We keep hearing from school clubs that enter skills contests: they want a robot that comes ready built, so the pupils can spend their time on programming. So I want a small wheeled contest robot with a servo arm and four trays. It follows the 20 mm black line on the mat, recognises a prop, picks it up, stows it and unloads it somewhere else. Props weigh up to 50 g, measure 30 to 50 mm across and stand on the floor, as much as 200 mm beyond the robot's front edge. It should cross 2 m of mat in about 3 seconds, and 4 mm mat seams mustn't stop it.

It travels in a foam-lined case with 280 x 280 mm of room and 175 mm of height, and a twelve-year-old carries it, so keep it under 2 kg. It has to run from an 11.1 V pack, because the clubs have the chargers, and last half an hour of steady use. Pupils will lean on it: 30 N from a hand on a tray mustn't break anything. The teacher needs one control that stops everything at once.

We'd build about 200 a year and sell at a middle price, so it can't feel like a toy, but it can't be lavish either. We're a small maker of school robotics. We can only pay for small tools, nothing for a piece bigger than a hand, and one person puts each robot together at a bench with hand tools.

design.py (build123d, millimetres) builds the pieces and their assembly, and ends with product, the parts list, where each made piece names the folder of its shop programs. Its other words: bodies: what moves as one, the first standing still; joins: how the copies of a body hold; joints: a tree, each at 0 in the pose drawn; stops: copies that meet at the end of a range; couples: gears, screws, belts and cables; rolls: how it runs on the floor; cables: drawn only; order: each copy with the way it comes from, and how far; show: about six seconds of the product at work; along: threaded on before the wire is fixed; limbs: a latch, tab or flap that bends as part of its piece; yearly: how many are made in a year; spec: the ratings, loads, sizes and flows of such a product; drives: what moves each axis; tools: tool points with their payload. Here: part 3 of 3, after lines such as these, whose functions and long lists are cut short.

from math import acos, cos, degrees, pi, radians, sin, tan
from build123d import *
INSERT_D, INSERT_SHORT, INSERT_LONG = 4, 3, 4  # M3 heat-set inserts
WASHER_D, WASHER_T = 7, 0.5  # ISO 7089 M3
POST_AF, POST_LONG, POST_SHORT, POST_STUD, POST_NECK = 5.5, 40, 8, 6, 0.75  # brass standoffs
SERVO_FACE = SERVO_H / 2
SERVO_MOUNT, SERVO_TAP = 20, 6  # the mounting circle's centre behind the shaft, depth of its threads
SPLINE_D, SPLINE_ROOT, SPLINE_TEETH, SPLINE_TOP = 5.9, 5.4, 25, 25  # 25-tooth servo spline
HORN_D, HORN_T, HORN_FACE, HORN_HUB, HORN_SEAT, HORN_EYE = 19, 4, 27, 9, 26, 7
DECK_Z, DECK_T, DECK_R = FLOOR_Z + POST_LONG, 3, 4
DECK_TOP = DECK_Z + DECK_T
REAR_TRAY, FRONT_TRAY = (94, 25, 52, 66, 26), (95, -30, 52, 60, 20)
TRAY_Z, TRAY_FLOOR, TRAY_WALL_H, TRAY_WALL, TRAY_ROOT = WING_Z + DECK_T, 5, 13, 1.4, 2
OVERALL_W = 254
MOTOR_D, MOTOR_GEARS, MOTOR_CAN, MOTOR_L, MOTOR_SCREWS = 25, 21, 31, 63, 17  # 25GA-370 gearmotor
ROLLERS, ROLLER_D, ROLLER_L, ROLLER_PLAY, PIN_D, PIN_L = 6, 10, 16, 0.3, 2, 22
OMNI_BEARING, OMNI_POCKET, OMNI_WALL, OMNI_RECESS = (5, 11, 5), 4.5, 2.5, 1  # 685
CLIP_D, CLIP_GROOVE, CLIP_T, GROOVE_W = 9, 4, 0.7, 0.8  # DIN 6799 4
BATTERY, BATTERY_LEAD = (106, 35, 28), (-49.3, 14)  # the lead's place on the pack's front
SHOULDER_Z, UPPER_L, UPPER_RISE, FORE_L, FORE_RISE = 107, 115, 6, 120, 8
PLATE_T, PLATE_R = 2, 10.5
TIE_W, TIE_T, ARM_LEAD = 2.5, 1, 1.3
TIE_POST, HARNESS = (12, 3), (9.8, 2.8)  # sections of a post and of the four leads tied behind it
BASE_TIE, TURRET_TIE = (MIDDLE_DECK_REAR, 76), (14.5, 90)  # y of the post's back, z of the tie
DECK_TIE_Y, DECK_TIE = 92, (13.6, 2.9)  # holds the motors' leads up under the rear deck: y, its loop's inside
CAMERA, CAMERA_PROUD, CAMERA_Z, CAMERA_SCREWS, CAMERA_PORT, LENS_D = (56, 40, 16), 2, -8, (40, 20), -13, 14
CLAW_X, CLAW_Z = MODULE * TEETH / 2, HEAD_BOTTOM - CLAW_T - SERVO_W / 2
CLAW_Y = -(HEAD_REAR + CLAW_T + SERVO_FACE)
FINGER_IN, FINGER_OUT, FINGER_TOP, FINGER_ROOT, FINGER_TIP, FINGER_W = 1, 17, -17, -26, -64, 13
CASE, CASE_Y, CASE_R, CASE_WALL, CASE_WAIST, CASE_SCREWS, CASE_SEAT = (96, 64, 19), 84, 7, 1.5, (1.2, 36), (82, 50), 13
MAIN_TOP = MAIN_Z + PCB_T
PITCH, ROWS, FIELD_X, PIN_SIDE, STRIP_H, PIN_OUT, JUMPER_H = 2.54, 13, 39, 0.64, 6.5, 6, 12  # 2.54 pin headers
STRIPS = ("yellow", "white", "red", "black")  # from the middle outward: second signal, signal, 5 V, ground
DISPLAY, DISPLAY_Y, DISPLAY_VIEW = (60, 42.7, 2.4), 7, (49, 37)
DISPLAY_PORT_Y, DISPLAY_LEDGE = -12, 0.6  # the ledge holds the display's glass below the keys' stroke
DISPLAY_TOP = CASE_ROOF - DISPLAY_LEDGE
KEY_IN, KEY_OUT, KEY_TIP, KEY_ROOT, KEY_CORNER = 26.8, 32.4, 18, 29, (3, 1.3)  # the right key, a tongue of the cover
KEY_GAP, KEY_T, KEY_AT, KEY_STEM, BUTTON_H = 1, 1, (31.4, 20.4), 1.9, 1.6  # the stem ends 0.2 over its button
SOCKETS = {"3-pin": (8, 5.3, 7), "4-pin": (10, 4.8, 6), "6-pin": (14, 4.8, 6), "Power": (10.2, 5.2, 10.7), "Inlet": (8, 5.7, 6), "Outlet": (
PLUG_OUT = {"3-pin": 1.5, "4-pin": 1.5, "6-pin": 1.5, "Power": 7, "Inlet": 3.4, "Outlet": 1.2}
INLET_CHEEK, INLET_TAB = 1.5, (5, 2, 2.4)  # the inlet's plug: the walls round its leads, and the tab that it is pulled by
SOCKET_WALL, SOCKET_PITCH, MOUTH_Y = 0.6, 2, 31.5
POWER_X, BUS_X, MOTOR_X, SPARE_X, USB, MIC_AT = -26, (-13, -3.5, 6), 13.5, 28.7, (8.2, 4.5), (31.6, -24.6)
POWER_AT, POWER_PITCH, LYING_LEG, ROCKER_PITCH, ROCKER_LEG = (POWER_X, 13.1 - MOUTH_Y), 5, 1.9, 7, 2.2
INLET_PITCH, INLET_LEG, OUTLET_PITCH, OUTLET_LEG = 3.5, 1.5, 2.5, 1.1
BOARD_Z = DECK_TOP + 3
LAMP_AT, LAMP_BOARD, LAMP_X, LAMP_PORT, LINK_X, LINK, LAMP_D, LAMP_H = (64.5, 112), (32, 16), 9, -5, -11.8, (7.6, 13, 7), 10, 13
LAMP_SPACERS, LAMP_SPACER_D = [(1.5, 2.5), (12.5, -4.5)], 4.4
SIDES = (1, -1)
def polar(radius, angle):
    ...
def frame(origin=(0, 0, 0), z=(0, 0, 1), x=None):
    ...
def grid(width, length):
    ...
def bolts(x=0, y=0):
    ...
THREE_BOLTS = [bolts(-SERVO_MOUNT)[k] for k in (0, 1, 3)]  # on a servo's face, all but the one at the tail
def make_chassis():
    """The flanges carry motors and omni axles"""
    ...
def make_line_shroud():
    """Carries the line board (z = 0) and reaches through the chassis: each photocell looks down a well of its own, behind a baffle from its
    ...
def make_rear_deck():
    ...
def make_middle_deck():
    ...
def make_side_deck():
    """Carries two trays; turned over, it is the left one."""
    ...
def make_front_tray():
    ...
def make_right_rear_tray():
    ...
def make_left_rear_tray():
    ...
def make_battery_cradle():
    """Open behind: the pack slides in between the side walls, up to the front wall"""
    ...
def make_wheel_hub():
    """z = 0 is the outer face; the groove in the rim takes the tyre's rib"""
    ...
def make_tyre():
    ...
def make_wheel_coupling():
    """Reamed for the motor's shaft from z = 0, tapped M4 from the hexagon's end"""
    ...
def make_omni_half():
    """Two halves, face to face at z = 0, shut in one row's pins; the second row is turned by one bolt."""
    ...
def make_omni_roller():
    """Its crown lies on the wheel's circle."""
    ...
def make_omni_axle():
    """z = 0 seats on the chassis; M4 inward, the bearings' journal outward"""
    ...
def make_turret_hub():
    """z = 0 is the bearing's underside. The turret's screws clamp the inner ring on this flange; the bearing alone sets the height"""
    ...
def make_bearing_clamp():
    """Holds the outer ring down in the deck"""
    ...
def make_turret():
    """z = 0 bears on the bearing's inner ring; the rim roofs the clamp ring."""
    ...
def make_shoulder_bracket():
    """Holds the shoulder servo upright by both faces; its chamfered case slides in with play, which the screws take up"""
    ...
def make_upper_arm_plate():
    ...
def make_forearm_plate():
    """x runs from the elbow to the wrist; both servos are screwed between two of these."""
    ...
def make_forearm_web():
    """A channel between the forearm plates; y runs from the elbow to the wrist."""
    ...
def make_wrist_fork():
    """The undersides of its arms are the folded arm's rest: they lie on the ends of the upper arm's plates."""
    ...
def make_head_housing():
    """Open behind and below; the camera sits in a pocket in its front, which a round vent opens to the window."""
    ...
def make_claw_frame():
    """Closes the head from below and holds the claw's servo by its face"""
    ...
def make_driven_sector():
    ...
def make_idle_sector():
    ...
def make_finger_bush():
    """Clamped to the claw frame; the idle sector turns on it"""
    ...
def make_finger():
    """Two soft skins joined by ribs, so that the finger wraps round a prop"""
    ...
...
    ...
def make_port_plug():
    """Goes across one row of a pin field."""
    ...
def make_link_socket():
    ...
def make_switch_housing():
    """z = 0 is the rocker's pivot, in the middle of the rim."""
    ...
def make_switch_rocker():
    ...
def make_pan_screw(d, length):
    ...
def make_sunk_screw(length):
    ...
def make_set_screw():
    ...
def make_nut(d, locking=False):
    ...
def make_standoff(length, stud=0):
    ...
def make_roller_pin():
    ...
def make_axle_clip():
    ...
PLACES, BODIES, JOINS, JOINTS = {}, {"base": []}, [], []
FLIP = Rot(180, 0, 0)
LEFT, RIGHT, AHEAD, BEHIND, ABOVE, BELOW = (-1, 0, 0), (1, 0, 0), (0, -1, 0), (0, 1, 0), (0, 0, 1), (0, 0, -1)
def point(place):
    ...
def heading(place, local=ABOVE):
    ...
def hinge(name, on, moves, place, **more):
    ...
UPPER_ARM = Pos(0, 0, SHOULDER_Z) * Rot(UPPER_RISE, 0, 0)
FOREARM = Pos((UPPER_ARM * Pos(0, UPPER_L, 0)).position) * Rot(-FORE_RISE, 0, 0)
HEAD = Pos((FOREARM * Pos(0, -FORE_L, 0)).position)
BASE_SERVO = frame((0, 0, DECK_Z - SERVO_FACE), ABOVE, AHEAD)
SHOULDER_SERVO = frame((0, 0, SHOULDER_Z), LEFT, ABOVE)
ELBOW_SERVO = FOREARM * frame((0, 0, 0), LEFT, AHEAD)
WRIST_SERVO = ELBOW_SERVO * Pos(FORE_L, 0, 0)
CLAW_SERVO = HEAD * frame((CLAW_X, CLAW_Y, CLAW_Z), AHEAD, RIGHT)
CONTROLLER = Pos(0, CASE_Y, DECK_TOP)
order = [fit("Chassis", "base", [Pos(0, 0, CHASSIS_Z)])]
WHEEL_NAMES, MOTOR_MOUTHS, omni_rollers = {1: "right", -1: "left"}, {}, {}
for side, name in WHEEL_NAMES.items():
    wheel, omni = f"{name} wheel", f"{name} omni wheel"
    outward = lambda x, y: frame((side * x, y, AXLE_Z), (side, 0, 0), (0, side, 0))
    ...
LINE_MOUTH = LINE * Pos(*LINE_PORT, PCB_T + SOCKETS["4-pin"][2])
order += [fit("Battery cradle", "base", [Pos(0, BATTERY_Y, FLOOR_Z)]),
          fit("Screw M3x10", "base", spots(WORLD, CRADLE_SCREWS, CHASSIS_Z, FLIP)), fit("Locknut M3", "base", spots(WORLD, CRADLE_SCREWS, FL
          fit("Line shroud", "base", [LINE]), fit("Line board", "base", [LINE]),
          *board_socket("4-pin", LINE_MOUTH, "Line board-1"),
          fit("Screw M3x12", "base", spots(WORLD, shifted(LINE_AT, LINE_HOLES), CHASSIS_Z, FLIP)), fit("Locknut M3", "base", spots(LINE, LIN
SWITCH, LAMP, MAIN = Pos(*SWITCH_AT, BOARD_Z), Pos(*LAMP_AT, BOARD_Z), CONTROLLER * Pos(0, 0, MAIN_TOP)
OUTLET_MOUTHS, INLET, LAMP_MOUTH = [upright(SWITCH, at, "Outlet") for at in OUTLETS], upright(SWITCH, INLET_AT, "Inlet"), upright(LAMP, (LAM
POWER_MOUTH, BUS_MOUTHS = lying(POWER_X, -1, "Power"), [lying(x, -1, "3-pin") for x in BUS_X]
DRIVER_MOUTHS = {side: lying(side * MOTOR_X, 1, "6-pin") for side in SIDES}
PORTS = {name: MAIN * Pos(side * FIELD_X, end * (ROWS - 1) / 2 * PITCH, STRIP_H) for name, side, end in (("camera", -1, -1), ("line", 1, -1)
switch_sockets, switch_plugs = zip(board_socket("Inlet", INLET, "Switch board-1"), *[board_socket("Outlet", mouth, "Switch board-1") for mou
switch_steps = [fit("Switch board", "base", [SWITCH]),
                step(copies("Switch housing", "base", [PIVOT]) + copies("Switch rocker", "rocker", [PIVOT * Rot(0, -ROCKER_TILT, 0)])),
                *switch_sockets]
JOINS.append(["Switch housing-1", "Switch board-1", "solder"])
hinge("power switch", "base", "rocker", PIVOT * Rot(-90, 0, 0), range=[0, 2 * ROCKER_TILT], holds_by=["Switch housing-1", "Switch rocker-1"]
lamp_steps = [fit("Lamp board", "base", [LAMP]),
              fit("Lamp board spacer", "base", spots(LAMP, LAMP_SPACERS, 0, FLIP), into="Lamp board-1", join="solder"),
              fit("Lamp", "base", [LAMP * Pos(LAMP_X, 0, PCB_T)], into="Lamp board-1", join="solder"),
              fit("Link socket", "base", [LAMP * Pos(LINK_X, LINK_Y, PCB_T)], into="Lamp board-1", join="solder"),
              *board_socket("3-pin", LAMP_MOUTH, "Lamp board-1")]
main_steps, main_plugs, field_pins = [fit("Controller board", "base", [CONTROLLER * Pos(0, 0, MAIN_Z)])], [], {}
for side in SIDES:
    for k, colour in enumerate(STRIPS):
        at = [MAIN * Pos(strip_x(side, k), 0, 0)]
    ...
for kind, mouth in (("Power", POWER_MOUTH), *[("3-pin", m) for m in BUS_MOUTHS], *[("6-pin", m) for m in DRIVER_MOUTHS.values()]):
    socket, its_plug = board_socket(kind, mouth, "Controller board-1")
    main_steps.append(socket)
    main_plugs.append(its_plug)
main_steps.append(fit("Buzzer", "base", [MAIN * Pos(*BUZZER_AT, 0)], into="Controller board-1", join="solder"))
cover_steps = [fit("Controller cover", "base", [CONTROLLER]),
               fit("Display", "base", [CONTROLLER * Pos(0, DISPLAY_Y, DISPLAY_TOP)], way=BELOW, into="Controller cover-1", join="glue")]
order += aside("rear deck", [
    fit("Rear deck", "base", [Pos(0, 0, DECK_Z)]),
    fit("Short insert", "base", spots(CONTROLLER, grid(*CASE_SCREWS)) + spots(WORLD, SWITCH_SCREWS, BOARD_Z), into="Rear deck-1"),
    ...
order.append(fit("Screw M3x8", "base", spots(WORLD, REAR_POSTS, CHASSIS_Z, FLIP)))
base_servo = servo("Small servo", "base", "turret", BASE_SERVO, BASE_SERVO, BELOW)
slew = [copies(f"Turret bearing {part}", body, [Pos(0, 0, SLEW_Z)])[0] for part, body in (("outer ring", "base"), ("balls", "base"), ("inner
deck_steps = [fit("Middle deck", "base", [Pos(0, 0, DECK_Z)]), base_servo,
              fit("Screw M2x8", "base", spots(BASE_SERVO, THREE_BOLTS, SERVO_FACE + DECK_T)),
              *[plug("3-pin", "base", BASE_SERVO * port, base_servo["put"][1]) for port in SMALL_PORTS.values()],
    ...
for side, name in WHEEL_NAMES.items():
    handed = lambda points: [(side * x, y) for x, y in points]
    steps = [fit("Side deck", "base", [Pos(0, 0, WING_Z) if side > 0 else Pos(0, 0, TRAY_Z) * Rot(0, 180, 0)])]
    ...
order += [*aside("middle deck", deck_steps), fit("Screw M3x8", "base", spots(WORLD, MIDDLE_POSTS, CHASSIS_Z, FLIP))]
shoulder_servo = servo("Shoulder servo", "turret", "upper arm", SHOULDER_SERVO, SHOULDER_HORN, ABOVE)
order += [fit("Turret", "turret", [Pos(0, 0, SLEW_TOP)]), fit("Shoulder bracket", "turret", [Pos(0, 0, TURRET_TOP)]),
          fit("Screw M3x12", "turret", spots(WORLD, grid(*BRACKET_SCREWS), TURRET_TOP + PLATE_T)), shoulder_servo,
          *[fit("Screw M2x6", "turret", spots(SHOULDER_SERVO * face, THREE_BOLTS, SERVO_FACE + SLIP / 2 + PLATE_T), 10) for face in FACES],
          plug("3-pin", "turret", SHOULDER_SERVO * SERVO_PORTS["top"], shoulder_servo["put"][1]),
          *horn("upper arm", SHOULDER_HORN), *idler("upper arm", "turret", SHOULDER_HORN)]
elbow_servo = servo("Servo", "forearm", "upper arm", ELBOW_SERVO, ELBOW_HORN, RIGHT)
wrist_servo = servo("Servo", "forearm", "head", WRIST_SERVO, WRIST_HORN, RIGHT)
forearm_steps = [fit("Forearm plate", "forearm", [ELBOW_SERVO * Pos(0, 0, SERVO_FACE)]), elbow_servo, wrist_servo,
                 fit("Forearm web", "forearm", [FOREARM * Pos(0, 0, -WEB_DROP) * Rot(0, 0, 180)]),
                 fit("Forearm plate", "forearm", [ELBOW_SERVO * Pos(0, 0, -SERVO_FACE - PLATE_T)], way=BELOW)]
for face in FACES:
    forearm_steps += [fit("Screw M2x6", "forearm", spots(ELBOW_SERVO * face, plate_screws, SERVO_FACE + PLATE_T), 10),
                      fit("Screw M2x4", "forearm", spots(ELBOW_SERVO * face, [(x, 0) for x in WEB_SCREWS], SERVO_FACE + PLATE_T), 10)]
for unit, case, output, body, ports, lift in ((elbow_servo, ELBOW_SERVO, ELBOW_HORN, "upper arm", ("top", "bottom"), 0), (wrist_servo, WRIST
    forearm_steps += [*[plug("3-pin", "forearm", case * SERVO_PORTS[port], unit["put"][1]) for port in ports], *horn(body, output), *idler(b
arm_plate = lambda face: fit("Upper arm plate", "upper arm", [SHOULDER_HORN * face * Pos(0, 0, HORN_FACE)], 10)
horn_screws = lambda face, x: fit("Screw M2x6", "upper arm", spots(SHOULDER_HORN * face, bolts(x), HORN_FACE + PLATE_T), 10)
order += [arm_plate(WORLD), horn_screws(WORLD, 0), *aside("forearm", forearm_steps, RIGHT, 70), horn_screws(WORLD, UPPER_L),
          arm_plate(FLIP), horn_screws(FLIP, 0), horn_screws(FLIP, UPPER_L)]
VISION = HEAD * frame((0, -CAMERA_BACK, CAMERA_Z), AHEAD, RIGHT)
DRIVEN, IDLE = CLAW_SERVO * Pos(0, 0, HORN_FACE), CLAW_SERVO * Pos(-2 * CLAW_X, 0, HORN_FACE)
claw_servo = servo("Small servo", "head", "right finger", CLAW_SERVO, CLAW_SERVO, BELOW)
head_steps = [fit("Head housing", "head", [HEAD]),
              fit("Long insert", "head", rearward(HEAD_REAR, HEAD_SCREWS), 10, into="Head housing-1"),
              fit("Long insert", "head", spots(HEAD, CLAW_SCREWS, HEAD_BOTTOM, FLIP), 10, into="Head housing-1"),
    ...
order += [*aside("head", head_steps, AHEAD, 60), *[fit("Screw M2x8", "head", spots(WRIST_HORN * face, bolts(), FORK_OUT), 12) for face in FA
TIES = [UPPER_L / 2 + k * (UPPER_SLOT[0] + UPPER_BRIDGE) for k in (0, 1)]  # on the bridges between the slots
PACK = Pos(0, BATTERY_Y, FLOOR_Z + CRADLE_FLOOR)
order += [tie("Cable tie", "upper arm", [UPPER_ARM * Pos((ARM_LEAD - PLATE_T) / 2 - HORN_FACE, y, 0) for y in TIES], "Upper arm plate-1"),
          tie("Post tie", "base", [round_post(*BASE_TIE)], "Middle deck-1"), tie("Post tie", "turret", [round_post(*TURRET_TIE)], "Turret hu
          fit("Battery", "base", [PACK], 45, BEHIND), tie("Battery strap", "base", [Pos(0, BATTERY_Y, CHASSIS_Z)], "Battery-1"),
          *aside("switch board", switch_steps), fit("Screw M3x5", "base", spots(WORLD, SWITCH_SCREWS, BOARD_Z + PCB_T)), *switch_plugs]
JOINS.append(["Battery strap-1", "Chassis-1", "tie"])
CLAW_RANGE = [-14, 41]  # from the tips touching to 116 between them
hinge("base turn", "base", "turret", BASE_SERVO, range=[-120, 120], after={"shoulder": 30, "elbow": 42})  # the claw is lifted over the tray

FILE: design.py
hinge("shoulder", "turret", "upper arm", SHOULDER_SERVO * FLIP, range=[-10, 208])  # of the servo's 240 degrees: the controller and the deck's front edge lie beyond
hinge("elbow", "upper arm", "forearm", ELBOW_SERVO, range=[0, 240])
hinge("wrist", "forearm", "head", WRIST_SERVO, range=[-93, 132], after={"shoulder": 60, "elbow": 90})  # the arm unfolds first; the head meets the forearm beyond
hinge("claw", "head", "right finger", DRIVEN, range=CLAW_RANGE)
hinge("idle finger", "head", "left finger", IDLE * FLIP, range=CLAW_RANGE)

# ================================================================ Cables
# Supply rails
#   11.1 V: battery (20 A) - its lead (18 AWG silicone) and the inlet (15 A) - 15 A fuse and 16 A rocker on the switch board - two outlets (8 A each) and two leads of 20 AWG,
#     which join in one XT30 plug (15 A) - controller. Every drive at stall draws 12.7 A. The rocker is the stop: it cuts every drive.
#     The pack is charged in place, through its own plug, which is pulled from the switch board's top.
#   5 V, 5 A: step-down converter on the controller - backlight, buzzer, and by a 1.1 A polyfuse each: the right pin field; the left field's serial port.
#   3.3 V, 1 A: regulator on the controller - processor, flash, display, microphone, bus buffers, encoders, and by a 0.35 A polyfuse the left field's analogue ports.
# Loads and inputs
#   Servos: three bus ports, each with a 3 A polyfuse, 3 A plugs and black three-core leads of 22 AWG. Each servo holds its own driver and potentiometer; none has a brake.
#     Port A: base servo (1 A at stall), chained on to the wrist servo (1.8 A). Port B: elbow servo (1.8 A), chained on to the claw servo (1 A). Port C: shoulder servo (3 A).
#   Gearmotors (1.8 A at stall) and their encoders: a bridge of four 5.8 A MOSFETs each, behind one 4 A polyfuse, by six-core leads and 2 A plugs from the two inner motor ports.
#   Vision module: four-core lead to the left field's serial port. Line board: four-core lead to the right field's. Lamp: three-core lead to the right field.
#   Cores: black ground, red supply, white the controller's signal, yellow the module's answer. The start and select keys and the reset button are on the controller.
ACROSS = {"x": Vector(1, 0, 0), "y": Vector(0, 1, 0), "z": Vector(0, 0, 1)}
BUS, SUPPLY, BATTERY_D, SUPPLY_D = ("black",) * 3, ("red", "black"), 2.2, 2
VISION_CORES, LAMP_CORES, MOTOR_CORES = ("red", "black", "white", "yellow"), STRIPS[1:], ("red", "black", "green", "yellow", "blue", "white")
B, T, U, F, H = "base", "turret", "upper arm", "forearm", "head"


def lead(colours, d, start, *way, end):
    """The cores of a flat lead, side by side. start, end: see plugged; way: (body, x, y, z) and, where it matters, the axis that it lies flat along."""
    stations = [(start[0], start[1].position, None), *[(p[0], Vector(p[1:4]), ACROSS.get(p[-1])) for p in way], (end[0], end[1].position, Vector(heading(end[1], RIGHT)))]
    chords = [b[1] - a[1] for a, b in zip(stations, stations[1:])]
    runs = [Vector(heading(start[1])), *[(a / a.dot(a) + b / b.dot(b)).normalized() for a, b in zip(chords, chords[1:])], -Vector(heading(end[1]))]
    across, cores = Vector(heading(start[1], RIGHT)), [[] for _ in colours]
    for (body, at, flat), run, last in zip(stations, runs, runs[:1] + runs):
        across -= (run + last) * (across.dot(run) / (1 + run.dot(last)))
        if flat is not None:
            across = flat * (1 if flat.dot(across) >= 0 else -1)
        across = (across - run * across.dot(run)).normalized()
        for k, core in enumerate(cores):
            core.append([body, [round(v, 2) for v in at + across * (k - (len(colours) - 1) / 2) * 1.05 * d], [round(v, 3) for v in run]])
    for index, (_, face, poles, pitch) in ((0, start), (-1, end)):  # each core ends on its own pole
        for colour, core in zip(colours, cores if poles else []):
            core[index][1] = point(face * Pos((poles.index(colour) - (len(poles) - 1) / 2) * pitch, 0, 0))
    return [{"d": d, "finish": f"{colour} plastic", "through": core} for colour, core in zip(colours, cores)]


def plugged(body, mouth, kind="3-pin", poles=(), pitch=SOCKET_PITCH):
    """A lead's end on its plug's face; poles: the cores' colours along the plug's x."""
    return body, mouth * Pos(0, 0, PLUG_OUT[kind] if kind in PLUG_OUT else JUMPER_H), poles, pitch


def upper(x, along, height, *flat):
    return U, *point(UPPER_ARM * Pos(x, along, height)), *flat


def fore(x, along, height, *flat):
    return F, *point(FOREARM * Pos(x, -along, height)), *flat


def bundled(path, beside, layer):
    """One lead's way in a bundle whose leads lie flat along x; layer: how many leads it lies behind the path's middle, where that rises."""
    runs = [Vector(0, b[2] - a[2], b[3] - a[3]).normalized() * layer * HARNESS[1] / 2 for a, b in zip(path[:1] + path, path[1:] + path[-1:])]
    return [(body, x + beside, y + run.Z, z - run.Y, "x") for (body, x, y, z), run in zip(path, runs)]


def tied(height):
    """A flat lead's way through the two ties of the upper arm, from the shoulder's end."""
    return [upper(ARM_LEAD / 2 - HORN_FACE + lift, y, height, "z") for y, lift in ((TIES[0] - 2, 0.05), (TIES[0], 0), (sum(TIES) / 2, 0.4), (TIES[1], 0), (TIES[1] + 2, 0.05))]


# Four leads cross the base turn in one free loop, 100 long, from the tie on the deck's post to the tie on the turret's; at either end of the turn they need 90
through_tie = lambda body, y, z: [(body, 0, y + HARNESS[1] / 2, z + dz) for dz in (-3, 0, 3)]
TURN_LOOP = [*through_tie(B, *BASE_TIE), (B, 0, 46, 85), (B, 0, 54, 91), (B, 0, 56.5, 98), (B, 0, 51, 104), (B, 0, 41, 105), (T, 0, 32, 102), (T, 0, 29, 94),
             (T, 0, 28.5, 85), (T, 0, 26.7, 80), (T, 0, 22.3, 78), (T, 0, 17.8, 80), *through_tie(T, *TURRET_TIE)]
# Three of them go on to the upper arm's first tie in a second loop, 118 long; with the arm right forward they need 110
SHOULDER_LOOP = [(T, -6, 15, 101), (T, -8.5, 16.8, 107), (T, -11, 22, 109.5), (T, -13.5, 27, 106.5), (T, -15.5, 28, 96), (T, -17.5, 28, 85), (T, -18.7, 30, 79.5),
                 (U, -19.7, 35, 77.3), (U, -20.7, 40, 80), (U, -21.8, 41.5, 87), (U, -22.8, 39, 97)]
LANE = HARNESS[0] / 4 + 0.1
INLET_SIDE = INLET * frame((0, SOCKETS["Inlet"][1] / 2 - INLET_CHEEK, PLUG_OUT["Inlet"] / 2), AHEAD, RIGHT)
DISPLAY_BACK = DISPLAY_TOP - DISPLAY[2]
cables = [
    # battery to switch board: up through the deck and the board's notch, and sideways into the inlet's plug
    *lead(SUPPLY, BATTERY_D, (B, PACK * frame((BATTERY_LEAD[0], -BATTERY[1] / 2, BATTERY_LEAD[1]), AHEAD, ABOVE), (), 0), (B, -49.3, 77.2, 31), (B, -49.3, 74.8, 36.8), (B, -49.2, 77.3, 42.7),
          (B, -49.1, 83, 45.1), (B, -48.8, 89.2, 47.6), (B, -48.4, 91.9, 54), (B, -48.4, 91.7, 60.2, "y"), (B, -50.5, 91.7, 65.2, "y"), (B, -55.4, 91.7, 67.3, "y"), end=(B, INLET_SIDE, (), 0)),
    # switch board to controller: forward along the case's side, the rear outlet's lead on edge over the front one's; under the tray both drop through the decks' gap, and come up before the plug
    *lead(SUPPLY, SUPPLY_D, plugged(B, OUTLET_MOUTHS[0], "Outlet", SUPPLY, OUTLET_PITCH), (B, -50.9, 97.3, 73), (B, -50.2, 92, 75.4), (B, -49.4, 84.8, 73.3, "x"), (B, -49.6, 77, 66.3, "x"),
          (B, -50.3, 68.5, 59.6, "x"), (B, -50.5, 60, 57.3, "x"), (B, -50.7, 51, 56.8, "x"), (B, -50.7, 45, 51.5), (B, -48.5, 41.5, 43), (B, -40.5, 37, 39), (B, -29.5, 35, 44.5),
          (B, POWER_X, 35.2, 53.5, "x"), (B, POWER_X, 39.1, 60.6, "x"), end=plugged(B, POWER_MOUTH * Pos(0, -1, 0), "Power", SUPPLY[::-1], POWER_PITCH)),
    *lead(SUPPLY, SUPPLY_D, plugged(B, OUTLET_MOUTHS[1], "Outlet", SUPPLY, OUTLET_PITCH), (B, -50.3, 105, 74.8), (B, -48.6, 99, 78.8), (B, -47.8, 91, 79.2), (B, -48, 83, 76), (B, -48.3, 75, 68.8),
          (B, -49.2, 67, 62.6), (B, -49.8, 59.5, 60.4), (B, -50.5, 50.3, 59.2, "x"), (B, -50.7, 42.8, 52.5), (B, -49, 38.3, 42), (B, -40.5, 33, 36.5), (B, -29, 31.5, 43),
          (B, POWER_X, 33, 54, "x"), (B, POWER_X, 37.7, 62.4, "x"), end=plugged(B, POWER_MOUTH * Pos(0, 1, 0), "Power", SUPPLY[::-1], POWER_PITCH)),
    # port A: base servo, and from there round the back of the elbow's horn, off which it unwinds, and along the forearm to the wrist servo
    *lead(BUS, ARM_LEAD, plugged(B, BUS_MOUTHS[0]), (B, -13, 47.7, 61.8, "x"), (B, -13, 46.3, 57, "x"), (B, -13, 45, 48, "x"), (B, -16, 35, 40), (B, -22, 23, 34), (B, -20, 11.5, 31.7),
          end=plugged(B, BASE_SERVO * SMALL_PORTS["bottom"])),
    *lead(BUS, ARM_LEAD, plugged(B, BASE_SERVO * SMALL_PORTS["top"]), (B, 20, 12, 31.7), (B, 21, 24, 33), (B, 12, 36, 38), (B, 3.5, 42, 50, "x"), (B, LANE, 41.8, 62, "x"),
          *bundled(TURN_LOOP, LANE, -0.5), (T, 1, 14.5, 97.5, "x"), *bundled(SHOULDER_LOOP, 0, -1)[1:], (U, -23.5, 37.5, 107), (U, -24.9, 43.5, 115.5), *tied(6),
          upper(-25.8, 92, 1.5), upper(-25.5, 103, -8), *[upper(-25.5, UPPER_L + dy, dz) for dy, dz in (polar(13.5, a) for a in (-90, -45, 0, 45))],
          fore(-25, 0, 14), fore(-21.5, 11, 14.5, "x"), fore(-16, 22, 10), fore(-16.6, 38, -5), fore(-16.6, 60, -11.5, "x"), fore(-16.6, 88, -11.7, "x"), fore(-16.6, 112, -11.7, "x"),
          fore(-16.6, 129, -11.5, "x"), fore(-17, 134.5, -4, "x"), fore(-17.5, 135, 6), fore(-15, 131, 14), fore(-5, 123, 18.5), fore(7, 116.5, 18.5), end=plugged(F, WRIST_SERVO * SERVO_PORTS["top"])),
    # port B: elbow servo, and from there under the wrist to the claw servo, with its slack in the head
    # Behind the second tie it hangs in a loop under the elbow servo, long enough to follow that servo's tail up between the upper arm's plates
    *lead(BUS, ARM_LEAD, plugged(B, BUS_MOUTHS[1]), (B, -3.2, 45.5, 65.5, "x"), *bundled(TURN_LOOP, -LANE, 0.5), *bundled(SHOULDER_LOOP, 0, 1), (U, -24, 43, 102.5), (U, -24.9, 49, 106), *tied(-6),
          (U, -24, 92, 103), (F, -20, 103, 91), (F, -15, 117, 85), (F, -8, 131, 84), (F, 2, 135, 85), (F, 9, 128, 88), (F, 12, 120, 96), end=plugged(F, ELBOW_SERVO * SERVO_PORTS["bottom"])),
    *lead(BUS, ARM_LEAD, plugged(F, ELBOW_SERVO * SERVO_PORTS["top"]), (F, 9, 120, 137), (F, 1, 107, 136), (F, -7.5, 91, 124, "x"), (F, -12, 74, 118), fore(-13, 60, -8), fore(-12.5, 88, -11.7, "x"),
          fore(-12.3, 112, -11.9, "x"), fore(-12.3, 130, -15, "x"), (H, -13.5, -31, 112, "x"), (H, -17, -40, 116, "x"), (H, -19, -42.5, 131, "x"), (H, -20, -49, 137, "x"), (H, -19.5, -55.5, 131, "x"),
          (H, -16.5, -57, 120), (H, -8, -57.5, 112), (H, 0.5, -57.5, 111.3, "z"), (H, 4.7, -57.5, 109.6), end=plugged(H, CLAW_SERVO * SMALL_PORTS["top"])),
    # port C: shoulder servo
    *lead(BUS, ARM_LEAD, plugged(B, BUS_MOUTHS[2]), (B, 4.8, 45.5, 65.5, "x"), *bundled(TURN_LOOP, LANE, 0.5), (T, 3.5, 19, 97), (T, 9.8, 18.5, 101.7),
          end=plugged(T, SHOULDER_SERVO * SERVO_PORTS["top"])),
    # vision module: from the left field under the decks' gap, up the arm, round the back of the elbow, over the web and under the wrist; its red and black cores cross at the field
    *lead(VISION_CORES, 1.2, plugged(B, PORTS["camera"], "Port", STRIPS[::-1], PITCH), (B, -38, 64, 86.5, "x"), (B, -36.5, 54, 85, "x"), (B, -36, 47.5, 72, "x"), (B, -36, 46.5, 54, "x"), (B, -34, 45, 40),
          (B, -22, 44, 31), (B, -9, 43, 35), (B, -3, 42, 50, "x"), (B, -LANE, 41.8, 62, "x"), *bundled(TURN_LOOP, -LANE + 0.2, -0.5), *bundled(SHOULDER_LOOP, 0, 0), (U, -23.5, 40, 105), (U, -25.3, 46, 111), *tied(0),
          (U, -25.6, 95, 108, "z"), (U, -24.5, 112, 99), (F, -17, 139, 97), (F, -4, 151, 111), (F, 13, 155, 120), (F, 27, 149, 126), (F, 31.5, 135, 131), (F, 30, 117, 135), (F, 24, 99, 137),
          (F, 12.5, 89, 133), (F, 1.5, 74.5, 124, "x"), (F, -5, 51, 120, "x"), fore(-7.8, 88, -11.7, "x"), fore(-7, 112, -11.9, "x"), fore(-7, 130, -15, "x"), (H, -8, -31, 112, "x"), (H, -10, -37.5, 116.5, "x"),
          (H, -11.5, -39, 131, "x"), (H, -12.5, -44, 138, "x"), (H, -13, -50.5, 135, "x"), (H, -13, -56.5, 128.7, "x"), end=plugged(H, VISION * CAMERA_SOCKET, "4-pin")),
    # line board and lamp board: straight leads, pole for pole
    *lead(STRIPS, 1.2, plugged(B, PORTS["line"], "Port", STRIPS, PITCH), (B, 38.5, 63, 85, "x"), (B, 37.5, 53, 81, "x"), (B, 39.5, 44, 66, "x"), (B, 38, 45, 50, "x"), (B, 29, 45, 43), (B, 30, 37, 38), (B, 47, 31, 39),
          (B, 49, 12, 38), (B, 31, -10, 35, "x"), (B, 26, -21, 32, "x"), end=plugged(B, LINE_MOUTH, "4-pin", STRIPS)),
    *lead(LAMP_CORES, 1.2, plugged(B, LAMP_MOUTH, "3-pin", LAMP_CORES), (B, 54, 114.5, 74, "y"), (B, 44, 120, 73), (B, 34, 126, 66), (B, 31, 124, 54), (B, 38, 111, 48), (B, 49, 99, 48), (B, 54, 96, 58, "y"),
          (B, 54, 96.5, 78, "y"), (B, 52.5, 96.5, 86.5), (B, 45.5, 98, 89), (B, 42.3, 98.5, 85.5), end=plugged(B, PORTS["lamp"], "Port", STRIPS, PITCH)),
    # gearmotors: tied up under the deck, clear of the pack's way
    *[core for side in SIDES for core in lead(MOTOR_CORES, 1, plugged(B, DRIVER_MOUTHS[side], "6-pin", MOTOR_CORES), (B, side * MOTOR_X, 123, 56.5, "x"), (B, side * 12, 116, 50.3, "x"), (B, side * 6, 103, 50.6, "x"),
                                               *[(B, side * DECK_TIE[0] / 4, DECK_TIE_Y + dy, DECK_Z - 0.55, "x") for dy in (2, -2)], (B, side * 3.7, 78, 48.5, "x"), (B, side * 6, 67, 40),
                                               end=plugged(B, MOTOR_MOUTHS[side], "6-pin"))],
    # the display's flat lead, 80 long, lies folded in three under it
    *lead(("orange",), 0.3, (B, CONTROLLER * frame((0, 14, DISPLAY_BACK), BELOW), (), 0),
          *[(B, 0, CASE_Y + y, DECK_TOP + z) for y, z in ((12.5, 13.1), (-3, 13.1), (-12, 13.1), (-13.2, 12), (-12, 10.9), (-3, 10.9), (3, 10.9), (4.2, 9.8), (3, 8.7), (-8, 8.8), (-18, 9), (-19.3, 7.8))],
          end=(B, MAIN * frame((0, DISPLAY_PORT_Y - 4.4, 1), AHEAD), (), 0)),
]

PAN_SCREWS = [(2, 4), (2, 5), (2, 6), (2, 8), (2, 10), (2, 20), (3, 5), (3, 6), (3, 8), (3, 10), (3, 12), (3, 16), (3, 25), (4, 8)]


def placed(piece, shape):
    return [place * shape for place in PLACES[piece]]


if __name__ == "__main__":
    large_case, large_sockets, servo_output, pin_strip = make_servo_case(), make_servo_sockets(), make_servo_output(), make_pin_strip()
    assembly = Compound(children=[
        *placed("Chassis", make_chassis()),  # Chassis
        *placed("Line shroud", make_line_shroud()),  # Line shroud
        *placed("Rear deck", make_rear_deck()),  # Rear deck
        *placed("Middle deck", make_middle_deck()),  # Middle deck
        *placed("Side deck", make_side_deck()),  # Side deck
        *placed("Right rear tray", make_right_rear_tray()),  # Right rear tray
        *placed("Left rear tray", make_left_rear_tray()),  # Left rear tray
        *placed("Front tray", make_front_tray()),  # Front tray
        *placed("Battery cradle", make_battery_cradle()),  # Battery cradle
        *placed("Wheel hub", make_wheel_hub()),  # Wheel hub
        *placed("Tyre", make_tyre()),  # Tyre
        *placed("Wheel coupling", make_wheel_coupling()),  # Wheel coupling
        *placed("Omni half", make_omni_half()),  # Omni half
        *placed("Omni roller", make_omni_roller()),  # Omni roller
        *placed("Omni axle", make_omni_axle()),  # Omni axle
        *placed("Turret hub", make_turret_hub()),  # Turret hub
        *placed("Bearing clamp", make_bearing_clamp()),  # Bearing clamp
        *placed("Turret", make_turret()),  # Turret
        *placed("Shoulder bracket", make_shoulder_bracket()),  # Shoulder bracket
        *placed("Upper arm plate", make_upper_arm_plate()),  # Upper arm plate
        *placed("Forearm plate", make_forearm_plate()),  # Forearm plate
        *placed("Forearm web", make_forearm_web()),  # Forearm web
        *placed("Wrist fork", make_wrist_fork()),  # Wrist fork
        *placed("Head housing", make_head_housing()),  # Head housing
        *placed("Claw frame", make_claw_frame()),  # Claw frame
        *placed("Driven sector", make_driven_sector()),  # Driven sector
        *placed("Idle sector", make_idle_sector()),  # Idle sector
        *placed("Finger bush", make_finger_bush()),  # Finger bush
        *placed("Finger", make_finger()),  # Finger
        *placed("Controller base", make_controller_base()),  # Controller base
        *placed("Controller cover", make_controller_cover()),  # Controller cover
        *placed("Controller board", make_controller_board()),  # Controller board
        *placed("Switch board", make_switch_board()),  # Switch board
        *placed("Lamp board", make_lamp_board()),  # Lamp board
        *placed("Line board", make_line_board()),  # Line board
        *placed("Servo case", large_case),  # Servo case
        *placed("Servo sockets", large_sockets),  # Servo sockets
        *placed("Servo output", servo_output),  # Servo output
        *placed("Shoulder servo case", large_case),  # Shoulder servo case
        *placed("Shoulder servo sockets", large_sockets),  # Shoulder servo sockets
        *placed("Shoulder servo output", servo_output),  # Shoulder servo output
        *placed("Small servo case", make_small_servo_case()),  # Small servo case
        *placed("Small servo sockets", make_servo_sockets(SMALL_PORTS)),  # Small servo sockets
        *placed("Small servo output", servo_output),  # Small servo output
        *placed("Servo horn", make_servo_horn()),  # Servo horn
        *placed("Servo idler", make_servo_idler()),  # Servo idler
        *placed("Gearmotor", make_gearmotor()),  # Gearmotor
        *placed("Gearmotor shaft", make_gearmotor_shaft()),  # Gearmotor shaft
        *placed("Turret bearing outer ring", make_slew_ring(False)),  # Turret bearing outer ring
        *placed("Turret bearing inner ring", make_slew_ring(True)),  # Turret bearing inner ring
        *placed("Turret bearing balls", make_slew_balls()),  # Turret bearing balls
        *placed("Omni bearing outer ring", make_sleeve(7, *OMNI_BEARING[1:])),  # Omni bearing outer ring
        *placed("Omni bearing inner ring", make_sleeve(OMNI_BEARING[0], 6.9, OMNI_BEARING[2])),  # Omni bearing inner ring
        *placed("Roller pin", make_roller_pin()),  # Roller pin
        *placed("Axle clip", make_axle_clip()),  # Axle clip
        *placed("Battery", make_battery()),  # Battery
        *placed("Battery strap", make_battery_strap()),  # Battery strap
        *placed("Cable tie", make_cable_tie(PLATE_T + ARM_LEAD, 2 * PLATE_R)),  # Cable tie
        *placed("Post tie", make_cable_tie(HARNESS[0], HARNESS[1] + TIE_POST[1])),  # Post tie
        *placed("Deck tie", make_cable_tie(*DECK_TIE)),  # Deck tie
        *placed("Vision module", make_vision_module()),  # Vision module
        *placed("Vision lens", make_domed(LENS_D, 3.5, 2)),  # Vision lens
        *placed("Display", make_display()),  # Display
        *placed("Buzzer", make_buzzer()),  # Buzzer
        *placed("Lamp", make_domed(LAMP_D, LAMP_H, LAMP_D / 2 - 0.1)),  # Lamp
        *placed("Switch housing", make_switch_housing()),  # Switch housing
        *placed("Switch rocker", make_switch_rocker()),  # Switch rocker
        *placed("Link socket", make_link_socket()),  # Link socket
        *placed("Pin strip yellow", pin_strip),  # Pin strip yellow
        *placed("Pin strip white", pin_strip),  # Pin strip white
        *placed("Pin strip red", pin_strip),  # Pin strip red
        *placed("Pin strip black", pin_strip),  # Pin strip black
        *placed("Strip pins", make_strip_pins()),  # Strip pins
        *placed("Port plug", make_port_plug()),  # Port plug
        *placed("3-pin socket", make_socket("3-pin")),  # 3-pin socket
        *placed("4-pin socket", make_socket("4-pin")),  # 4-pin socket
        *placed("6-pin socket", make_socket("6-pin")),  # 6-pin socket
        *placed("Power socket", make_socket("Power")),  # Power socket
        *placed("Inlet socket", make_socket("Inlet")),  # Inlet socket
        *placed("Outlet socket", make_socket("Outlet")),  # Outlet socket
        *placed("3-pin plug", make_plug("3-pin")),  # 3-pin plug
        *placed("4-pin plug", make_plug("4-pin")),  # 4-pin plug
        *placed("6-pin plug", make_plug("6-pin")),  # 6-pin plug
        *placed("Power plug", make_plug("Power")),  # Power plug
        *placed("Inlet plug", make_inlet_plug()),  # Inlet plug
        *placed("Outlet plug", make_plug("Outlet")),  # Outlet plug
        *placed("Long standoff", make_standoff(POST_LONG)),  # Long standoff
        *placed("Short standoff", make_standoff(POST_SHORT)),  # Short standoff
        *placed("Stud standoff", make_standoff(POST_SHORT, POST_STUD)),  # Stud standoff

        *placed("Lamp board spacer", make_sleeve(2, LAMP_SPACER_D, BOARD_Z - DECK_TOP)),  # Lamp board spacer
        *placed("Short insert", make_insert(INSERT_SHORT)),  # Short insert
        *placed("Long insert", make_insert(INSERT_LONG)),  # Long insert
        *placed("Screw M2x4", make_pan_screw(2, 4)),  # Screw M2x4
        *placed("Screw M2x5", make_pan_screw(2, 5)),  # Screw M2x5
        *placed("Screw M2x6", make_pan_screw(2, 6)),  # Screw M2x6
        *placed("Screw M2x8", make_pan_screw(2, 8)),  # Screw M2x8
        *placed("Screw M2x10", make_pan_screw(2, 10)),  # Screw M2x10
        *placed("Screw M2x20", make_pan_screw(2, 20)),  # Screw M2x20
        *placed("Screw M3x5", make_pan_screw(3, 5)),  # Screw M3x5
        *placed("Screw M3x6", make_pan_screw(3, 6)),  # Screw M3x6
        *placed("Screw M3x8", make_pan_screw(3, 8)),  # Screw M3x8
        *placed("Screw M3x10", make_pan_screw(3, 10)),  # Screw M3x10
        *placed("Screw M3x12", make_pan_screw(3, 12)),  # Screw M3x12
        *placed("Screw M3x16", make_pan_screw(3, 16)),  # Screw M3x16
        *placed("Screw M3x25", make_pan_screw(3, 25)),  # Screw M3x25
        *placed("Screw M4x8", make_pan_screw(4, 8)),  # Screw M4x8
        *placed("Sunk screw M3x8", make_sunk_screw(8)),  # Sunk screw M3x8
        *placed("Set screw", make_set_screw()),  # Set screw
        *placed("Nut M2", make_nut(2)),  # Nut M2
        *placed("Locknut M3", make_nut(3, True)),  # Locknut M3
        *placed("Locknut M4", make_nut(4, True)),  # Locknut M4
        *placed("Washer M3", make_sleeve(3.2, WASHER_D, WASHER_T)),  # Washer M3
    ])

# ================================================================ Product
PURPLE, BLUE, BLACK, ANODISED, SHEET = "#7a3fb0 plastic", "#5c55dc plastic", "black plastic", "#26262a anodised", "aluminium 5052-H32"
ACETAL, TINTED = "acetal (POM)", "#45366e translucent plastic"
MADE = {"Chassis": (SHEET, ANODISED), "Rear deck": ("PETG", PURPLE), "Middle deck": ("PETG", PURPLE), "Side deck": ("PETG", PURPLE),
        "Right rear tray": ("PETG", PURPLE), "Left rear tray": ("PETG", PURPLE), "Front tray": ("PETG", PURPLE), "Battery cradle": ("PETG", BLACK),
        "Wheel hub": ("ABS", BLACK), "Tyre": ("silicone", "#2c2c2e rubber"), "Wheel coupling": ("brass C360", "brass"),
        "Omni half": ("ABS", BLACK), "Omni roller": ("TPU", "#b5aa9a plastic"), "Omni axle": ("stainless steel 303", "stainless steel"),
        "Line shroud": ("PETG", BLACK), "Turret hub": ("PETG", PURPLE), "Bearing clamp": (SHEET, ANODISED),
        "Turret": ("PETG", PURPLE), "Shoulder bracket": (SHEET, ANODISED), "Upper arm plate": (SHEET, ANODISED), "Forearm plate": (SHEET, ANODISED),
        "Forearm web": (SHEET, ANODISED), "Wrist fork": ("PETG", PURPLE), "Head housing": ("PETG", BLUE), "Claw frame": ("PETG", BLACK),
        "Driven sector": (ACETAL, BLACK), "Idle sector": (ACETAL, BLACK), "Finger bush": ("brass C360", "brass"), "Finger": ("TPU", BLUE),
        "Controller base": ("PC", TINTED), "Controller cover": ("PC", TINTED),
        "Controller board": ("FR4", "#4b2a78 plastic"), "Switch board": ("FR4", BLACK), "Lamp board": ("FR4", BLACK), "Line board": ("FR4", BLACK)}


def tapped(d, points, start, end, male=False):
    return [{"male": male, "d": d, "pitch": {2: 0.4, 3: 0.5}[d], "from": [round(x, 3), round(y, 3), start], "to": [round(x, 3), round(y, 3), end]} for x, y in points]


def unit(name, material, finish, grams, threads=()):
    return {"bought": name, "material": material, "finish": finish, "grams": grams, **({"threads": threads} if threads else {})}


def servo_pieces(kind, name, grams, faces=SIDES):
    mounts = [t for side in faces for t in tapped(2, bolts(-SERVO_MOUNT) if -1 in faces else THREE_BOLTS, side * SERVO_FACE, side * (SERVO_FACE - SERVO_TAP))]
    return {f"{kind} case": unit(name, "PA6-GF30", "#1d1d1f plastic", grams, mounts + (tapped(3, CENTRE, -HORN_SEAT, 7 - HORN_SEAT) if -1 in faces else [])),
            f"{kind} sockets": unit(name, "PA6", "white plastic", 0.4),
            f"{kind} output": unit(name, "steel", "steel", 6, tapped(3, CENTRE, SPLINE_TOP, SPLINE_TOP - 6.5))}


CENTRE = [(0, 0)]
GEARMOTOR = "gear motor 25 mm, 12 V, 34:1, 280 rpm, 0.2 N m, stall 0.6 N m at 1.8 A, Hall encoder on the rear shaft"
SLEW_NAME, HEADER = "thin section bearing 50 x 65 x 7, radial, 6.1 kN", "pin header 1x13, 2.54 mm pitch, straight, tall bar, 3 A"
VISION_NAME, SWITCH_NAME = "vision module 56 x 40 x 16, camera with neural processor, 5 V 0.3 A, serial", "rocker switch 21 x 15 for boards, 1-pole, 16 A at 12 V"
CONNECTORS = {"3-pin": "JST PA, 3 poles at 2.0, 3 A", "4-pin": "JST PH, 4 poles at 2.0, 2 A", "6-pin": "JST PH, 6 poles at 2.0, 2 A",
              "Power": "XT30, 2 poles at 5.0, pins on the board, 15 A", "Inlet": "2 poles at 3.5, side exit, 15 A", "Outlet": "2 poles at 2.5, 8 A"}
BOUGHT = {
    **servo_pieces("Servo", "serial bus servo 40 x 20 x 41, 240 deg, 7.4 to 12.6 V, stall 1.96 N m (20 kg cm) at 1.8 A", 55),
    **servo_pieces("Shoulder servo", "serial bus servo 40 x 20 x 41, 240 deg, 7.4 to 12.6 V, stall 3.43 N m (35 kg cm) at 3 A", 58),
    **servo_pieces("Small servo", "serial bus servo 36 x 20 x 26, 240 deg, 7.4 to 12.6 V, stall 0.98 N m (10 kg cm) at 1 A", 21, [1]),
    "Servo horn": unit("round horn 19 mm with pilot, 25 teeth", "aluminium", ANODISED, 2.9, tapped(2, bolts(), HORN_FACE, HORN_FACE - HORN_T)),
    "Servo idler": unit("round idler disc 19 mm with pilot", "acetal", BLACK, 1.5, tapped(2, bolts(), HORN_FACE, HORN_FACE - HORN_T)),
    "Gearmotor": unit(GEARMOTOR, "steel", "zinc steel", 94, tapped(3, grid(MOTOR_SCREWS, 0)[:2], 0, -5)),
    "Gearmotor shaft": unit(GEARMOTOR, "steel", "steel", 2),
    "Turret bearing outer ring": unit(SLEW_NAME, "bearing steel", "ground steel", 23.6),
    "Turret bearing inner ring": unit(SLEW_NAME, "bearing steel", "ground steel", 20.7),
    "Turret bearing balls": unit(SLEW_NAME, "bearing steel", "steel", 6.9),
    "Omni bearing outer ring": {"bought": "BEARING 685"}, "Omni bearing inner ring": {"bought": "BEARING 685"},
    "Roller pin": {"bought": f"ISO2338 {PIN_D}x{PIN_L}"}, "Axle clip": {"bought": f"DIN6799 {CLIP_GROOVE}"},
    "Battery": unit("lithium polymer battery pack 3S, 11.1 V, 2600 mAh, 20 A, hard case with balancing protection board, thermistor and two leads", "lithium polymer", BLACK, 215),
    "Battery strap": {**unit("hook-and-loop strap 16 x 200", "fabric", "black fabric", 2), "flexible": True},
    **{name: {**unit(f"cable tie 2.5 x {length}", "PA6", BLACK, 0.2), "flexible": True} for name, length in (("Cable tie", 100), ("Deck tie", 80), ("Post tie", 60))},
    "Vision module": unit(VISION_NAME, "ABS", BLACK, 28, tapped(2, grid(*CAMERA_SCREWS), 0, 5)), "Vision lens": unit(VISION_NAME, "glass", "#182438 plastic", 2),
    "Display": unit("TFT display 2.4 inch, 320 x 240, 3.3 V, backlight 70 mA, with flat lead 80 long", "glass", "#0c0c10 plastic", 11),
    "Buzzer": unit("piezo buzzer 14 x 7, 5 V", "PBT", BLACK, 1), "Lamp": unit("LED 10 mm green, 2.1 V 20 mA", "epoxy", "#2f8a3a plastic", 1),
    "Switch housing": unit(SWITCH_NAME, "PA6", BLACK, 3), "Switch rocker": unit(SWITCH_NAME, "PA6", "#2a2a2c plastic", 1),
    "Link socket": unit("board socket, 3 poles at 3.5", "PA6", "#1478c8 plastic", 1),
    **{f"Pin strip {colour}": unit(HEADER, "PA6", f"{colour} plastic", 0.3) for colour in STRIPS}, "Strip pins": unit(HEADER, "brass", "gold", 0.5),
    "Port plug": unit("crimp plug, 4 poles at 2.54, 3 A", "PA6", BLACK, 0.5),
    **{f"{kind} socket": unit(f"keyed board socket, {poles}", "PA6", "white plastic", 1 if "XT30" in poles else 0.4) for kind, poles in CONNECTORS.items()},
    **{f"{kind} plug": unit(f"keyed lead plug, {poles}", "PA6", "white plastic", 1 if "XT30" in poles else 0.3) for kind, poles in CONNECTORS.items()},
    "Long standoff": unit("hexagon standoff M3 x 40, female-female, 5.5 across flats, brass", "brass", "brass", 8.2, tapped(3, CENTRE, 0, POST_SHORT) + tapped(3, CENTRE, POST_LONG, POST_LONG - POST_SHORT)),
    "Short standoff": unit("hexagon standoff M3 x 8, female-female, 5.5 across flats, brass", "brass", "brass", 1.3, tapped(3, CENTRE, 0, POST_SHORT)),
    "Stud standoff": unit("male-female hexagon standoff M3 x 8 + 6, 5.5 across flats, brass", "brass", "brass", 1.8, tapped(3, CENTRE, -POST_NECK, -POST_STUD, True) + tapped(3, CENTRE, POST_SHORT, POST_SHORT - POST_STUD)),
    "Lamp board spacer": unit("solder-on spacer M2 x 3, tinned steel", "steel", "zinc steel", 0.3, tapped(2, CENTRE, BOARD_Z - DECK_TOP, 0)),
    "Short insert": {"bought": f"INSERT M3x{INSERT_SHORT}"}, "Long insert": {"bought": f"INSERT M3x{INSERT_LONG}"},
    **{f"Screw M{d}x{length}": {"bought": f"ISO7045 M{d}x{length}", "finish": "zinc steel" if (d, length) in ((3, 5), (3, 8)) else "blackened steel"} for d, length in PAN_SCREWS},
    "Sunk screw M3x8": {"bought": "ISO10642 M3x8"}, "Set screw": {"bought": "ISO4026 M3x4"},
    "Nut M2": {"bought": "ISO4032 M2"}, "Locknut M3": {"bought": "ISO10511 M3"}, "Locknut M4": {"bought": "ISO10511 M4"}, "Washer M3": {"bought": "ISO7089 M3"},
}
GRIP = HEAD * Pos(0, CLAW_Y - HORN_FACE + FINGER_W / 2, CLAW_Z + FINGER_TIP + 13)


def servo_drive(joint, fitted, stall):
    """A third of the stall torque is for steady use; 0.16 s for 60 degrees."""
    return {"joint": joint, "by": [fitted["put"][0], fitted["put"][2]], "rated": round(stall / 3, 2), "peak": stall, "speed": 375, "brake": False}


def key(name, side):
    """A tongue of the controller's cover bends down until its stem has pressed the button."""
    left, right = sorted((side * (KEY_IN - 0.1), side * (KEY_OUT + 0.1)))
    return {"name": name, "of": "Controller cover-1", "box": [[left, KEY_TIP - 0.1, MAIN_TOP], [right, KEY_ROOT - 0.1, CASE[2] + 1]],
            "at": point(CONTROLLER * Pos(side * KEY_AT[0], KEY_ROOT - 0.1, CASE[2] - KEY_T / 2)), "axis": list(RIGHT), "range": [0, 2]}


def pose(shoulder, elbow, seconds, **more):
    """The wrist keeps the head level."""
    return {"move": {"shoulder": shoulder, "elbow": elbow, "wrist": shoulder - elbow, **more}, "seconds": seconds}


product = {
    "name": "Contest robot with a five-servo arm and four trays",
    "yearly": 200,
    "pieces": {**{name: {"folder": name.lower().replace(" ", "_"), "material": material, "finish": finish} for name, (material, finish) in MADE.items()}, **BOUGHT},
    "bodies": BODIES,
    "joins": JOINS,
    "joints": JOINTS,
    "limbs": [key("start key", 1), key("select key", -1)],
    "stops": [{"joint": "elbow", "at": 0, "between": ["Wrist fork-1", "Upper arm plate-1"]}],
    "couples": [{"follows": "idle finger", "drive": "claw", "ratio": 1, "between": ["Idle sector-1", "Driven sector-1"]}],
    "drives": [servo_drive("base turn", base_servo, 0.98), servo_drive("shoulder", shoulder_servo, 3.43), servo_drive("elbow", elbow_servo, 1.96),
               servo_drive("wrist", wrist_servo, 1.96), servo_drive("claw", claw_servo, 0.98),
               *[{"joint": f"{name} wheel", "by": [f"Gearmotor-{k}", f"Gearmotor shaft-{k}"], "rated": 0.2, "peak": 0.6, "speed": 280 * 6} for k, name in enumerate(WHEEL_NAMES.values(), 1)]],
    "tools": [{"on": "Claw frame-1", "at": point(GRIP), "payload_kg": 0.05}],
    "rolls": {"along": list(AHEAD), "wheels": [["right wheel", "Tyre-1"], ["left wheel", "Tyre-2"], *[[f"{name} omni wheel", *omni_rollers[side]] for side, name in WHEEL_NAMES.items()]]},
    "cables": cables,
    "order": order,
    "show": [{"move": {"roll": 120}, "seconds": 1}, pose(30, 42, 0.6), pose(107, 42, 1, claw=30), {"move": {"claw": 0}, "seconds": 0.4}, pose(30, 42, 0.9),
             {"move": {"base turn": 115}, "seconds": 0.8}, pose(25.5, 26, 0.4), {"move": {"claw": 12}, "seconds": 0.3}, pose(30, 42, 0.4),
             {"move": {"base turn": 0, "claw": 0}, "seconds": 0.7}, pose(0, 0, 0.5)],
    "spec": {"grams": 1850, "volts": 11.1, "size": [OVERALL_W, None, None],
             "loads": [{"on": copy, "newtons": 30, "way": list(BELOW), "at": [*polar(tray[0] + tray[2] / 3, tray[1]), TRAY_Z + TRAY_FLOOR]}  # a hand that leans on a tray
                       for copy, tray in (("Right rear tray-1", REAR_TRAY), ("Front tray-1", FRONT_TRAY))]},
}
